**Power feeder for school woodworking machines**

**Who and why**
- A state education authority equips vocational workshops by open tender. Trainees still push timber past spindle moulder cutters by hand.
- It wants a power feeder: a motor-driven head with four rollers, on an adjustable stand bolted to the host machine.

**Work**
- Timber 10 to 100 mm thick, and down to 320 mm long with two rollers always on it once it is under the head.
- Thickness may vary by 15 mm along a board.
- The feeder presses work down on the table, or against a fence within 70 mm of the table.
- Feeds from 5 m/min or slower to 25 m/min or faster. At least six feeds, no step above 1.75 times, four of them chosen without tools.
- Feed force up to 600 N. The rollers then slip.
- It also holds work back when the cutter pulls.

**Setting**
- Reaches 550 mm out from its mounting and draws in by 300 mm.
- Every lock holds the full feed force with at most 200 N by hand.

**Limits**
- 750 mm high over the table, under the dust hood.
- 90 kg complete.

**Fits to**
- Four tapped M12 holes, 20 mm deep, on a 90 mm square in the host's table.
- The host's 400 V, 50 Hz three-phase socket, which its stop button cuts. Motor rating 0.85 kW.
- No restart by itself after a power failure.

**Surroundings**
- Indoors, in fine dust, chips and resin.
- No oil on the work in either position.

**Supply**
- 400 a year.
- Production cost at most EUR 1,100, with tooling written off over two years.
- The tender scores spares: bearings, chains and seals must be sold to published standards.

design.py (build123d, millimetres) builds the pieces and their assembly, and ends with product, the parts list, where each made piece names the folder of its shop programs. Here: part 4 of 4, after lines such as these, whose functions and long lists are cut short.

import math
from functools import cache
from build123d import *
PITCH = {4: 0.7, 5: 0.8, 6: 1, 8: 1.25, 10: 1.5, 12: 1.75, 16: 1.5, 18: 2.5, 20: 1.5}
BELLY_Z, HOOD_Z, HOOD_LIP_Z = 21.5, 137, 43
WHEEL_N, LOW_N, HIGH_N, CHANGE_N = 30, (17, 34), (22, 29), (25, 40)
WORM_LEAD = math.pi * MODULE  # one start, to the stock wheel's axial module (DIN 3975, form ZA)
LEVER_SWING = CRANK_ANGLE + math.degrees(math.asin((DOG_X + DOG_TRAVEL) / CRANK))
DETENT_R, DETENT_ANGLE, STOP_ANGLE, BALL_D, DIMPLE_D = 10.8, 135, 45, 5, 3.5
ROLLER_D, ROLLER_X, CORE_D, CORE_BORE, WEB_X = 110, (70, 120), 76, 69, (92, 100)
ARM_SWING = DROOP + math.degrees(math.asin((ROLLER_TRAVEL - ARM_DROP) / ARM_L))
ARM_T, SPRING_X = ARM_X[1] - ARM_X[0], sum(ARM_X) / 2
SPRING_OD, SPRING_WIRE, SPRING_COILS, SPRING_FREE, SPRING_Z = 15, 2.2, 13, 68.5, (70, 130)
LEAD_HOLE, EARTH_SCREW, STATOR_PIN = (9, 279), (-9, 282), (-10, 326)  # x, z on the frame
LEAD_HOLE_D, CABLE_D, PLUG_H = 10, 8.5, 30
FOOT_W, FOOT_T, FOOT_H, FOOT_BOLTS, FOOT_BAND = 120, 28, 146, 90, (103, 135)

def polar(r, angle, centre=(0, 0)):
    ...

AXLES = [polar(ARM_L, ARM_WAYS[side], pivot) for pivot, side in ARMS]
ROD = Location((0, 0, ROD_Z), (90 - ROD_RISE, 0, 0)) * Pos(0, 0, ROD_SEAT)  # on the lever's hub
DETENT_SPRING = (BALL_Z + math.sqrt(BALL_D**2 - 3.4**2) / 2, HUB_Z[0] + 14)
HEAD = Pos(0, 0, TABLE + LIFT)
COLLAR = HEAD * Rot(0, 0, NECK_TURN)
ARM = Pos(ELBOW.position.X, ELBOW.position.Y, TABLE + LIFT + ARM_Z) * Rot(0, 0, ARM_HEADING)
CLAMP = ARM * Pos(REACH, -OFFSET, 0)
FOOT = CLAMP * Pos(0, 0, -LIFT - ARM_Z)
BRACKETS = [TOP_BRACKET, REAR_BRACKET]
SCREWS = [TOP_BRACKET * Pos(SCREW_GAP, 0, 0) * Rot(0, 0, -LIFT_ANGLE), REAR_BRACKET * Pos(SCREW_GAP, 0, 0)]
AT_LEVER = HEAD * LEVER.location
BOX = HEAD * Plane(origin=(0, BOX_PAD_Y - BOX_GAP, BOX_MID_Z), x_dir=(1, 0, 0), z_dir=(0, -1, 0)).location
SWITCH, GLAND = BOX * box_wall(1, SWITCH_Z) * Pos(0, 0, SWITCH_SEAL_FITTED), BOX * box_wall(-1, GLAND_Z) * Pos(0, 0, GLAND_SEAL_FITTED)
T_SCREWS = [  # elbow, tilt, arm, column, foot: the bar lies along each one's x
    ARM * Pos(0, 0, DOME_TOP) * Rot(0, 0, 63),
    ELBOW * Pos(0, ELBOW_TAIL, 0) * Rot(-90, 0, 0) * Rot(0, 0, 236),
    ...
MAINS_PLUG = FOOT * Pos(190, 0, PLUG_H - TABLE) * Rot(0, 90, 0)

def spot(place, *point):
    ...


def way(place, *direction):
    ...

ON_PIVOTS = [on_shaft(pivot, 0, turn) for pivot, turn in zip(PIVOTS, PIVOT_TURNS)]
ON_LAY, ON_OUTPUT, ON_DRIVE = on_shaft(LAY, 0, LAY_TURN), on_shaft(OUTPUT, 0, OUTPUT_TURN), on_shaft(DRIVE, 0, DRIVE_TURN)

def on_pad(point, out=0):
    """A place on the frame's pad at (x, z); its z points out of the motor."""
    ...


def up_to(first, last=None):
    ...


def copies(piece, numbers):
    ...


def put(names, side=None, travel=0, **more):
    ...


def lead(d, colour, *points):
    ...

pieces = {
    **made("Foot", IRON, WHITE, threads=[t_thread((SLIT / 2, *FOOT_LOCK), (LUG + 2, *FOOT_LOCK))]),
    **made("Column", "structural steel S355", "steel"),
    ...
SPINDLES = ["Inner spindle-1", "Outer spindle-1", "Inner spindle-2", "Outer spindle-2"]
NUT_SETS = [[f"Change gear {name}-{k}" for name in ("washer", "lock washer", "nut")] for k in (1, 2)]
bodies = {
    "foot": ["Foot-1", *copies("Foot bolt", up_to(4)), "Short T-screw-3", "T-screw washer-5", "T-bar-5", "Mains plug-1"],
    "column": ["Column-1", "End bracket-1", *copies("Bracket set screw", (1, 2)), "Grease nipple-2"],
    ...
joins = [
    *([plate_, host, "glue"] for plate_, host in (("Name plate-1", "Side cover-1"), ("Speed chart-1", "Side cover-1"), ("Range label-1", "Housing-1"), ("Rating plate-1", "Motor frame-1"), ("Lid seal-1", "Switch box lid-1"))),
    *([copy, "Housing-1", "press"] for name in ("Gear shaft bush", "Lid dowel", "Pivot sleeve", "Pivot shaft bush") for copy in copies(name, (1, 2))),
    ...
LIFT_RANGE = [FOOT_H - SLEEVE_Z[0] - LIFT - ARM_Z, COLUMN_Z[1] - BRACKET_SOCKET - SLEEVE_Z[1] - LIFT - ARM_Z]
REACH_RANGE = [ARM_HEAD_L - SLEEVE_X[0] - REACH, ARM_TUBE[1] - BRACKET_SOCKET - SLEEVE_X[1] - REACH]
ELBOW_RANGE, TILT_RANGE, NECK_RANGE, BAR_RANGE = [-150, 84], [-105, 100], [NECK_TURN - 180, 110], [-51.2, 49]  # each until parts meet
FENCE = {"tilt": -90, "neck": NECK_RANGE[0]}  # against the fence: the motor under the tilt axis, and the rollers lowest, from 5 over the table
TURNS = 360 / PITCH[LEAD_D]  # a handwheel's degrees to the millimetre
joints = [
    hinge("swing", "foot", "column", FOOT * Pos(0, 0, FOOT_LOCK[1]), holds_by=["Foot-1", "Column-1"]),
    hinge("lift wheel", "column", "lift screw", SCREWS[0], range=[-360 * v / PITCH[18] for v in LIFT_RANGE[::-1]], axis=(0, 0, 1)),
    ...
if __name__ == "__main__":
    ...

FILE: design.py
    couples = [
        {"follows": "lift", "drive": "lift wheel", "ratio": -PITCH[18] / 360, "between": ["Cross clamp-1", "Lift screw-1"]},
        {"follows": "reach", "drive": "reach wheel", "ratio": -PITCH[18] / 360, "between": ["Cross clamp-1", "Reach screw-1"]},
        {"follows": "output shaft", "drive": "feed", "ratio": -CHANGE_N[1] / CHANGE_N[0], "between": ["Small change gear-1", "Large change gear-1"]},
        # The motor drives; the train is listed from the feed back to it, and in the low range only: in the high one the dogs hold the high gear instead
        {"follows": "low gear", "drive": "output shaft", "ratio": 1, "between": ["Low gear-1", "Dog clutch-1"]},
        {"follows": "lay shaft", "drive": "low gear", "ratio": -LOW_N[1] / LOW_N[0], "between": ["Lay shaft-1", "Low gear-1"]},
        {"follows": "high gear", "drive": "lay shaft", "ratio": -HIGH_N[0] / HIGH_N[1], "between": ["High gear-1", "High pinion-1"]},
        {"follows": "motor", "drive": "lay shaft", "ratio": -WHEEL_N, "between": ["Worm shaft-1", "Worm wheel-1"]},
        *({"follows": f"pivot shaft {k}", "drive": "feed", "between": [f"Chain wheel-{k}", "Drive sprocket-1"], "belt": chain} for k, chain in ((1, "Near chain-1"), (2, "Far chain-1"))),
        *({"follows": f"roller {k}", "drive": f"pivot shaft {(k + 1) // 2}", "between": [SPINDLES[k - 1], f"Pivot sprocket-{(k + 1) // 2}"], "belt": f"Roller chain-{k}"} for k in up_to(4)),
    ]

    X, MX, Y, MY, Z, MZ = [1, 0, 0], [-1, 0, 0], [0, 1, 0], [0, -1, 0], [0, 0, 1], [0, 0, -1]
    OUT, BACK, FRONT = way(AT_LEVER, 0, 0, 1), way(ARM, 1, 0, 0), way(ARM, -1, 0, 0)
    t_handle = lambda k, screw: [{"group": f"handle {k}", "steps": [put(screw), put(f"T-bar-{k}", way(T_SCREWS[k - 1], -1, 0, 0), 160), put(f"T-screw washer-{k}", way(T_SCREWS[k - 1], 0, 0, -1), 70)]}]  # the washer's PTFE face toward the stem
    t_in = lambda k: put(f"@handle {k}", way(T_SCREWS[k - 1], 0, 0, 1), 70)
    screw_end = lambda k, out: [put(f"Thrust washer-{k}", out, 35), put(f"Handwheel-{k}", out, 35), put(f"Handwheel pin-{k}", way(SCREWS[k - 1], -1, 0, 0), 40)]
    bracket_on = lambda k, out: [put(f"End bracket-{k}", out, 80), *(put(f"Bracket set screw-{2 * k - 1 + i}", way(BRACKETS[k - 1], -i, 1 - i, 0), 12) for i in (0, 1)), put(f"Grease nipple-{k + 1}", way(BRACKETS[k - 1], 1, 0, 0), 10)]
    order = [
        {"group": "lay shaft", "steps": [put("Lay shaft-1"), put("Long key-1", way(ON_LAY, 1, 0, 0), 10), put("Worm wheel-1", X, 45), put("High pinion-1", X, 25)]},
        {"group": "gear shafts", "steps": [put("Output shaft-1"), put("Feather key-1", way(ON_OUTPUT, 1, 0, 0), 10), put("Dog clutch-1", X, 55), put("High gear-1", X, 25), put("Low gear-1", MX, 75), put("@lay shaft", way(ON_OUTPUT, 1, 0, 0), 40)]},
        {"group": "gearbox lid", "steps": [put("Gearbox lid-1"), put(["Gear shaft bush-3", "Output bush-1"], X, 15), put("Shaft seal-1", MX, 10), put("Drive stud-1", MX, 16)]},
        {"group": "drive sprocket", "steps": [put("Drive sprocket-1"), put("Stud bush-1", MX, 18), put("Stud bush-2", X, 18), put("Change gear key-2", way(ON_DRIVE, 1, 0, 0), 8)]},
        {"group": "lever shaft", "steps": [put("Lever shaft-1"), put("Shift pin-1", way(AT_LEVER, 0, 0, -1), 15), put("Lever O-ring-1", OUT, 65), put("Lever flange-1", OUT, 60)]},
        {"group": "lever", "steps": [put("Lever hub-1"), put(["Lever stop pin-1", "Detent spring-1"], way(AT_LEVER, 0, 0, -1), 16), put("Detent ball-1", way(AT_LEVER, 0, 0, -1), 8), put("Lever rod-1", way(AT_LEVER * ROD, 0, 0, 1), 10), put("Lever grip-1", way(AT_LEVER * ROD, 0, 0, 1), 18)]},
        *({"group": f"swing arm {k}", "steps": [put(f"Swing arm-{k}"), put(f"Roller axle-{k}", X, 25), put(f"Spring peg-{k}", Z, 8), put(f"Grease nipple-{k + 5}", X, 8)]} for k in up_to(4)),
        *({"group": f"pivot sleeve {k}", "steps": [put(f"Pivot sleeve-{k}"), put(f"Pivot liner-{k}", X, 25)]} for k in (1, 2)),
        *({"group": f"spindle {k}", "steps": [put(SPINDLES[k - 1]), put(f"Spindle bush-{2 * k - 1}", MX, 24), put(f"Spindle bush-{2 * k}", X, 24)]} for k in up_to(4)),
        *({"group": f"roller {k}", "steps": [put(f"Roller core-{k}"), put(f"Roller tread-{k}", X, 55)]} for k in up_to(4)),  # the tread is not pushed on but vulcanised there, in its mould
        *({"group": f"chain wheel {k}", "steps": [put(f"Chain wheel-{k}"), put(f"Chain wheel set screw-{k}", way(ON_PIVOTS[k - 1], 1, 0, 0), 9)]} for k in (1, 2)),
        # The endless chains are laid round their loose sprockets on the bench, and each set is slid onto its shafts as one.
        *({"group": f"roller drive {k}", "steps": [put(f"Pivot sprocket-{k}"), *(step for n in (2 * k - 1, 2 * k) for step in (put(f"@spindle {n}", X, 30), put(f"Roller chain-{n}", in_place="wound")))]} for k in (1, 2)),
        {"group": "main drive", "steps": [put("@drive sprocket"), put("@chain wheel 2", MX, 30), put("Far chain-1", in_place="wound"), put("@chain wheel 1", MX, 30), put("Near chain-1", in_place="wound")]},
        {"group": "rotor shaft", "steps": [put("Worm shaft-1"), put("Motor rotor-1", Z, 160), put(["Top bearing inner ring-1", "Top bearing outer ring-1"], Z, 45)]},  # the rotor is shrunk on hot, against the shaft's shoulder
        {"group": "wound frame", "steps": [put("Motor frame-1"), put("Motor stator-1", Z, 125), put("Stator pin-1", MY, 20), put("Lead grommet-1", MY, 16), put("Rating plate-1", X, 5), put(copies("Plate rivet", up_to(4)), X, 8)]},
        {"group": "top shield", "steps": [put("Top shield-1"), put("Wave washer-1", MZ, 30)]},
        # While the shaft is pressed through the neck's bearing, a sleeve holds up its inner ring through the seal's seat.
        {"group": "motor", "steps": [put("Neck shield-1"), put("Neck O-ring-1", MZ, 6), put(["Neck bearing inner ring-1", "Neck bearing outer ring-1"], Z, 70), put("Neck circlip-1", Z, 55), put("@rotor shaft", Z, 175), put("Worm shaft circlip-1", MZ, 105), put("Shaft seal-2", MZ, 100),
                                     put("@wound frame", Z, 185), put("@top shield", Z, 60), put(copies("Tie bolt", up_to(4)), Z, 155), put("Fan-1", Z, 25), put("Fan cowl-1", Z, 70),
                                     *(put(f"Cowl screw-{k}", [*polar(1, 90 * k - 90), 0], 8) for k in up_to(4))]},
        {"group": "cover", "steps": [put("Side cover-1"), put(["Name plate-1", "Speed chart-1"], MX, 5), put("Cover screw-1", MX, 18), put("Cover clip-1", MY, 10)]},
        {"group": "box lid", "steps": [put("Switch box lid-1"), put("Lid seal-1", Y, 28)]},
        {"group": "head", "steps": [
            put("Housing-1"), put(copies("Gear shaft bush", (1, 2)) + copies("Pivot shaft bush", (1, 2)) + copies("Lid dowel", (1, 2)), MX, 130), put("@gear shafts", MX, 130), put("Lid gasket-1", MX, 75), put("@gearbox lid", MX, 75),
            put(copies("Gearbox screw", up_to(6)), MX, 80), put("Range label-1", OUT, 5), put("@lever shaft", OUT, 90), put(copies("Flange screw", (1, 2)), OUT, 14), put("@lever", OUT, 25), put("Hub pin-1", MX, 35),
            # Washers and arms are laid on the housing's face, and the sleeve is pressed through them. The springs go in free, with the arms hanging low; the stop screws then hold the arms up.
            *(step for k in (1, 2) for step in (put(f"Knuckle washer-{2 * k - 1}", X, 100), put(f"@swing arm {2 * k}", X, 100), put(f"Knuckle washer-{2 * k}", X, 100), put(f"@swing arm {2 * k - 1}", X, 100), put(f"@pivot sleeve {k}", X, 115))),
            put(copies("Roller spring", up_to(4)), X, 95), put(copies("Stop screw", up_to(4)), X, 105), put(copies("Pivot shaft", (1, 2)), MX, 170),
            *(step for k in (1, 2) for step in (put(f"Sprocket key-{k}", way(ON_PIVOTS[k - 1], 1, 0, 0), 8), put(f"@roller drive {k}", X, 80), put(f"Pivot circlip-{k}", X, 60), put(f"Grease nipple-{k + 3}", X, 65))),
            put(copies("Axle washer", up_to(4)), X, 25), put(copies("Axle circlip", up_to(4)), X, 25), put(copies("Chain guard", (1, 2)), X, 95), put(copies("Guard screw", up_to(4)), X, 100),
            *(put(f"Long key-{k + 1}", way(ON_PIVOTS[k - 1], 1, 0, 0), 8) for k in (1, 2)),
            put("@main drive", MX, 60), put("Cover post-1", MX, 70), put("Chain tensioner-1", MX, 60), put("Tensioner ring-1", MX, 60), put("Tensioner washer-1", MX, 60), put("Tensioner bolt-1", MX, 70),
            put("Change gear key-1", way(ON_OUTPUT, 1, 0, 0), 8), put("Small change gear-1", MX, 30), put("Large change gear-1", MX, 30), *(put(list(pair), MX, 15) for pair in zip(*NUT_SETS)),
            put("Plug sealing ring-1", Z, 8), put("Oil plug-1", Z, 15), put("@motor", Z, 100, lead=WORM_LEAD, at=spot(HEAD, 0, 0, 0)), *(put(f"Motor bolt-{k}", path=[[0, 0, 18], [*polar(40, 90 * k - 45), 0]]) for k in up_to(4)),
            put("Box gasket-1", MY, 10), put("Switch box-1", MY, 10), put(copies("Box screw", up_to(4)), MY, 50), put("Earth terminal-1", MY, 45), put("Earth lock washer-1", MY, 45), put("Earth screw-1", MY, 50),
            put("Gland seal-1", MZ, 5), put("Cable gland-1", MZ, 12), put("Gland locknut-1", path=[way(GLAND, 0, 0, -8), [0, -55, 0]]), put("Cam switch body-1", path=[way(SWITCH, 0, 0, -2), [0, -60, 0]]), put("Switch seal-1", Z, 5), put("Cam switch plate-1", Z, 5),
            put(copies("Switch screw", up_to(4)), Z, 25), put("Cam switch knob-1", Z, 25), put("@box lid", MY, 30), put(copies("Box lid screw", up_to(4)), MY, 25),
            *(put(f"@roller {k}", X, 60) for k in up_to(4)), put(copies("Roller bolt", up_to(8)), X, 45), put("@cover", MX, 20)]},
        *t_handle(1, "Long T-screw-1"), *t_handle(2, "Long T-screw-2"), *t_handle(3, "Short T-screw-1"), *t_handle(4, "Short T-screw-2"), *t_handle(5, "Short T-screw-3"),
        put("Foot-1"), put(copies("Foot bolt", up_to(4)), Z, 50), put("Column-1", Z, 125), t_in(5),
        put("Cross clamp-1", Z, 210), put("Key screw-1", FRONT, 20), put("Grease nipple-1", way(CLAMP, 0, -1, 0), 10), t_in(3), t_in(4),
        put("Lift screw-1", Z, 260), put("Thrust collar-1", Z, 85), *bracket_on(1, Z), *screw_end(1, Z),
        put("Arm tube-1", FRONT, 220), put("Key screw-2", MZ, 20), put("Reach screw-1", BACK, 410), put("Thrust collar-2", BACK, 85), *bracket_on(2, BACK), *screw_end(2, BACK),
        put("Arm head-1", FRONT, 95), put("Arm head screw-1", Z, 65), put("Elbow-1", MZ, 40), t_in(1), put("Neck collar-1", way(COLLAR, 0, -1, 0), 40), t_in(2),
        put("@head", way(COLLAR, 0, -1, 0), 90), put("Collar cap-1", path=[way(COLLAR, 0, -39, 0), way(COLLAR, -160, 0, 0)]), put(copies("Collar screw", (1, 2)), way(COLLAR, 0, -1, 0), 50), put("Mains plug-1", Z, 20),
    ]

    # Supply: 400 V three-phase, 50 Hz, 2.2 A running and 11 A starting, from the host machine's fused socket, whose stop button cuts it.
    # Plug (16 A) with overload and no-volt release, 4 x 1.5 mm2 cable, gland; three cores to the cam switch (16 A), earth to the screw in the frame;
    # six leads from the switch to the pole-changing winding. There is no brake, encoder, sensor or board; the fan is on the motor's shaft.
    # The cable is 3 m long and hangs loose for the swivels; it is drawn shorter
    SPLICE = ("head", GLAND, (0, 0, -12), (0, 0, -1))
    cables = [
        lead(CABLE_D, "#dcd8d0 rubber", ("foot", MAINS_PLUG, (0, 0, 38), (0, 0, -1)), ("foot", MAINS_PLUG, (0, 0, -10), (0, 0, -1)), ("foot", FOOT, (105, 25, 110), (-0.3, 0.3, 1)), ("cross clamp", CLAMP, (20, 100, -125), (-1, 0, 0.4)),
             ("arm", ARM, (330, 10, -115), (-1, 0, 0)), ("arm", ARM, (150, -42, -100), (-1, -0.2, -0.5)), ("head", HEAD, (105, 60, 160), (-0.1, -1, 0)), ("head", HEAD, (80, -70, 170), (-0.6, -1, 0.3)), ("head", HEAD, (30, -106, 195), (-1, -0.1, 0.3)),
             ("head", GLAND, (0, 0, 28), (0, 0, -1)), SPLICE),
        lead(3, "#9bb02c plastic", SPLICE, ("head", BOX, (-9, -22, 13), (0, 1, -0.2)), ("head", BOX, (-9, 2, 6), (0, 0, -1)), ("head", on_pad(EARTH_SCREW), (0, 14, 2.1), (0, -1, 0))),
        *(lead(3, colour, SPLICE, ("head", SWITCH, (-20, y, -88), (-1, 0, 0.4)), ("head", SWITCH, (-31, y, -72), (0, 0, 1)), ("head", SWITCH, (-21.5, y, -61), (1, 0, 0))) for colour, y in (("brown plastic", -8), ("black plastic", 0), ("grey plastic", 8))),
        *(lead(2, "white plastic", ("head", SWITCH, (21.5, 12 - 6 * (k % 2), -26 - 9.6 * (k // 2)), (1, 0, 0)), ("head", SWITCH, (29, 12 - 6 * (k % 2), -34 - 9.6 * (k // 2)), (0, 0, -1)), ("head", on_pad(LEAD_HOLE), (*polar(2.4, 60 * k), 5), (0, 0, -1)),
               ("head", on_pad(LEAD_HOLE), (*polar(2.4, 60 * k), -20.5), (0, 0, -1))) for k in range(6)),
    ]

    product = {
        "name": "Four-roller power feeder for woodworking machines, on its stand",
        "yearly": 400,
        "part_of": "spindle moulder",
        "stands": False,
        "mounted": ["Foot-1", *copies("Foot bolt", up_to(4))],
        "pieces": pieces,
        "bodies": bodies,
        "joins": joins,
        "joints": joints,
        "couples": couples,
        "followers": [{"joint": "detent", "between": ["Detent ball-1", "Lever flange-1"], "toward": -1}, {"joint": "dog", "between": ["Dog clutch-1", "Shift pin-1"], "pushed": True}],
        "stops": [{"joint": "lift", "at": LIFT_RANGE[0], "between": ["Cross clamp-1", "Foot-1"]}, {"joint": "lift", "at": LIFT_RANGE[1], "between": ["Cross clamp-1", "End bracket-1"]},
                  {"joint": "reach", "at": REACH_RANGE[0], "between": ["Arm head-1", "Cross clamp-1"]}, {"joint": "reach", "at": REACH_RANGE[1], "between": ["End bracket-2", "Cross clamp-1"]},
                  {"joint": "tilt bar", "at": BAR_RANGE[0], "between": ["T-bar-2", "Housing-1"]}, {"joint": "tilt bar", "at": BAR_RANGE[1], "between": ["T-bar-2", "Long T-screw-2"]},
                  *({"joint": "range lever", "at": at, "between": ["Lever stop pin-1", "Lever flange-1"]} for at in (0, LEVER_SWING)),
                  *({"joint": f"suspension {k}", "at": 0, "between": [f"Swing arm-{k}", f"Stop screw-{k}"]} for k in up_to(4)),
                  *({"joint": f"suspension {k}", "at": ARM_SWING, "between": [f"Roller axle-{k}", "Housing-1"]} for k in up_to(4))],
        "springs": [*({"copy": f"Roller spring-{k}", "from": ["head", spot(HEAD, SPRING_X, y, SPRING_Z[1])], "to": [f"swing arm {k}", spot(HEAD, SPRING_X, y, SPRING_Z[0])]} for k, (y, _) in enumerate(AXLES, 1)),
                    {"copy": "Detent spring-1", "from": ["lever", spot(AT_LEVER, *polar(DETENT_R, DETENT_ANGLE), DETENT_SPRING[1])], "to": ["detent ball", spot(AT_LEVER, *polar(DETENT_R, DETENT_ANGLE), DETENT_SPRING[0])]}],
        # What the motor could give on its slow winding: 4.5 N m at 1500 rpm through 30 x 2 x 1.6 at 60 %. The fast winding doubles the speed.
        # As in every such feeder the sprung tyres are the slip clutch: they let go at a tenth of it.
        "drives": [{"joint": "feed", "by": ["Motor stator-1", "Motor rotor-1"], "rated": 259, "peak": 520, "speed": 187, "brake": False}],
        "tools": [{"on": "Housing-1", "at": spot(HEAD, sum(ROLLER_X) / 2, (AXLES[0][0] + AXLES[-1][0]) / 2, 0), "payload_kg": 0}],  # under the rollers; the table carries the timber
        "cables": cables,
        "order": order,
        "show": [{"move": {"range lever": LEVER_SWING}, "seconds": 0.3}, {"move": {"range lever": 0}, "seconds": 0.3},
                 {"move": {"reach wheel": 200 * TURNS, "swing": 20, "lift wheel": 90 * TURNS}, "seconds": 1.2}, {"move": {"switch": 45}, "seconds": 0.2},
                 *({"move": {"feed": 60 * k, f"suspension {k}": ARM_SWING / 2}, "seconds": 0.35, "steady": True} for k in up_to(4)),
                 {"move": {"switch": 0, "lift wheel": 0, "elbow": 15, **{f"suspension {k}": 0 for k in up_to(4)}}, "seconds": 0.7},
                 {"move": {"neck": -150}, "seconds": 0.8}, {"move": FENCE, "seconds": 0.8}, {"move": {"lift wheel": 183 * TURNS, "switch": 45}, "seconds": 1},
                 {"move": {"feed": 420}, "seconds": 1, "steady": True}],
        "spec": {"grams": 80000, "volts": 400, "watts": 850, "mates": [["Foot-1", f"holes {FOOT_BOLTS}"]],
                 "loads": [{"joint": "feed", "newton_metres": 24}, {"on": "Housing-1", "newtons": 600, "way": Y, "at": spot(HEAD, WEB_X[0], 0, HOOD_Z)}]},  # at the rollers' slip
    }
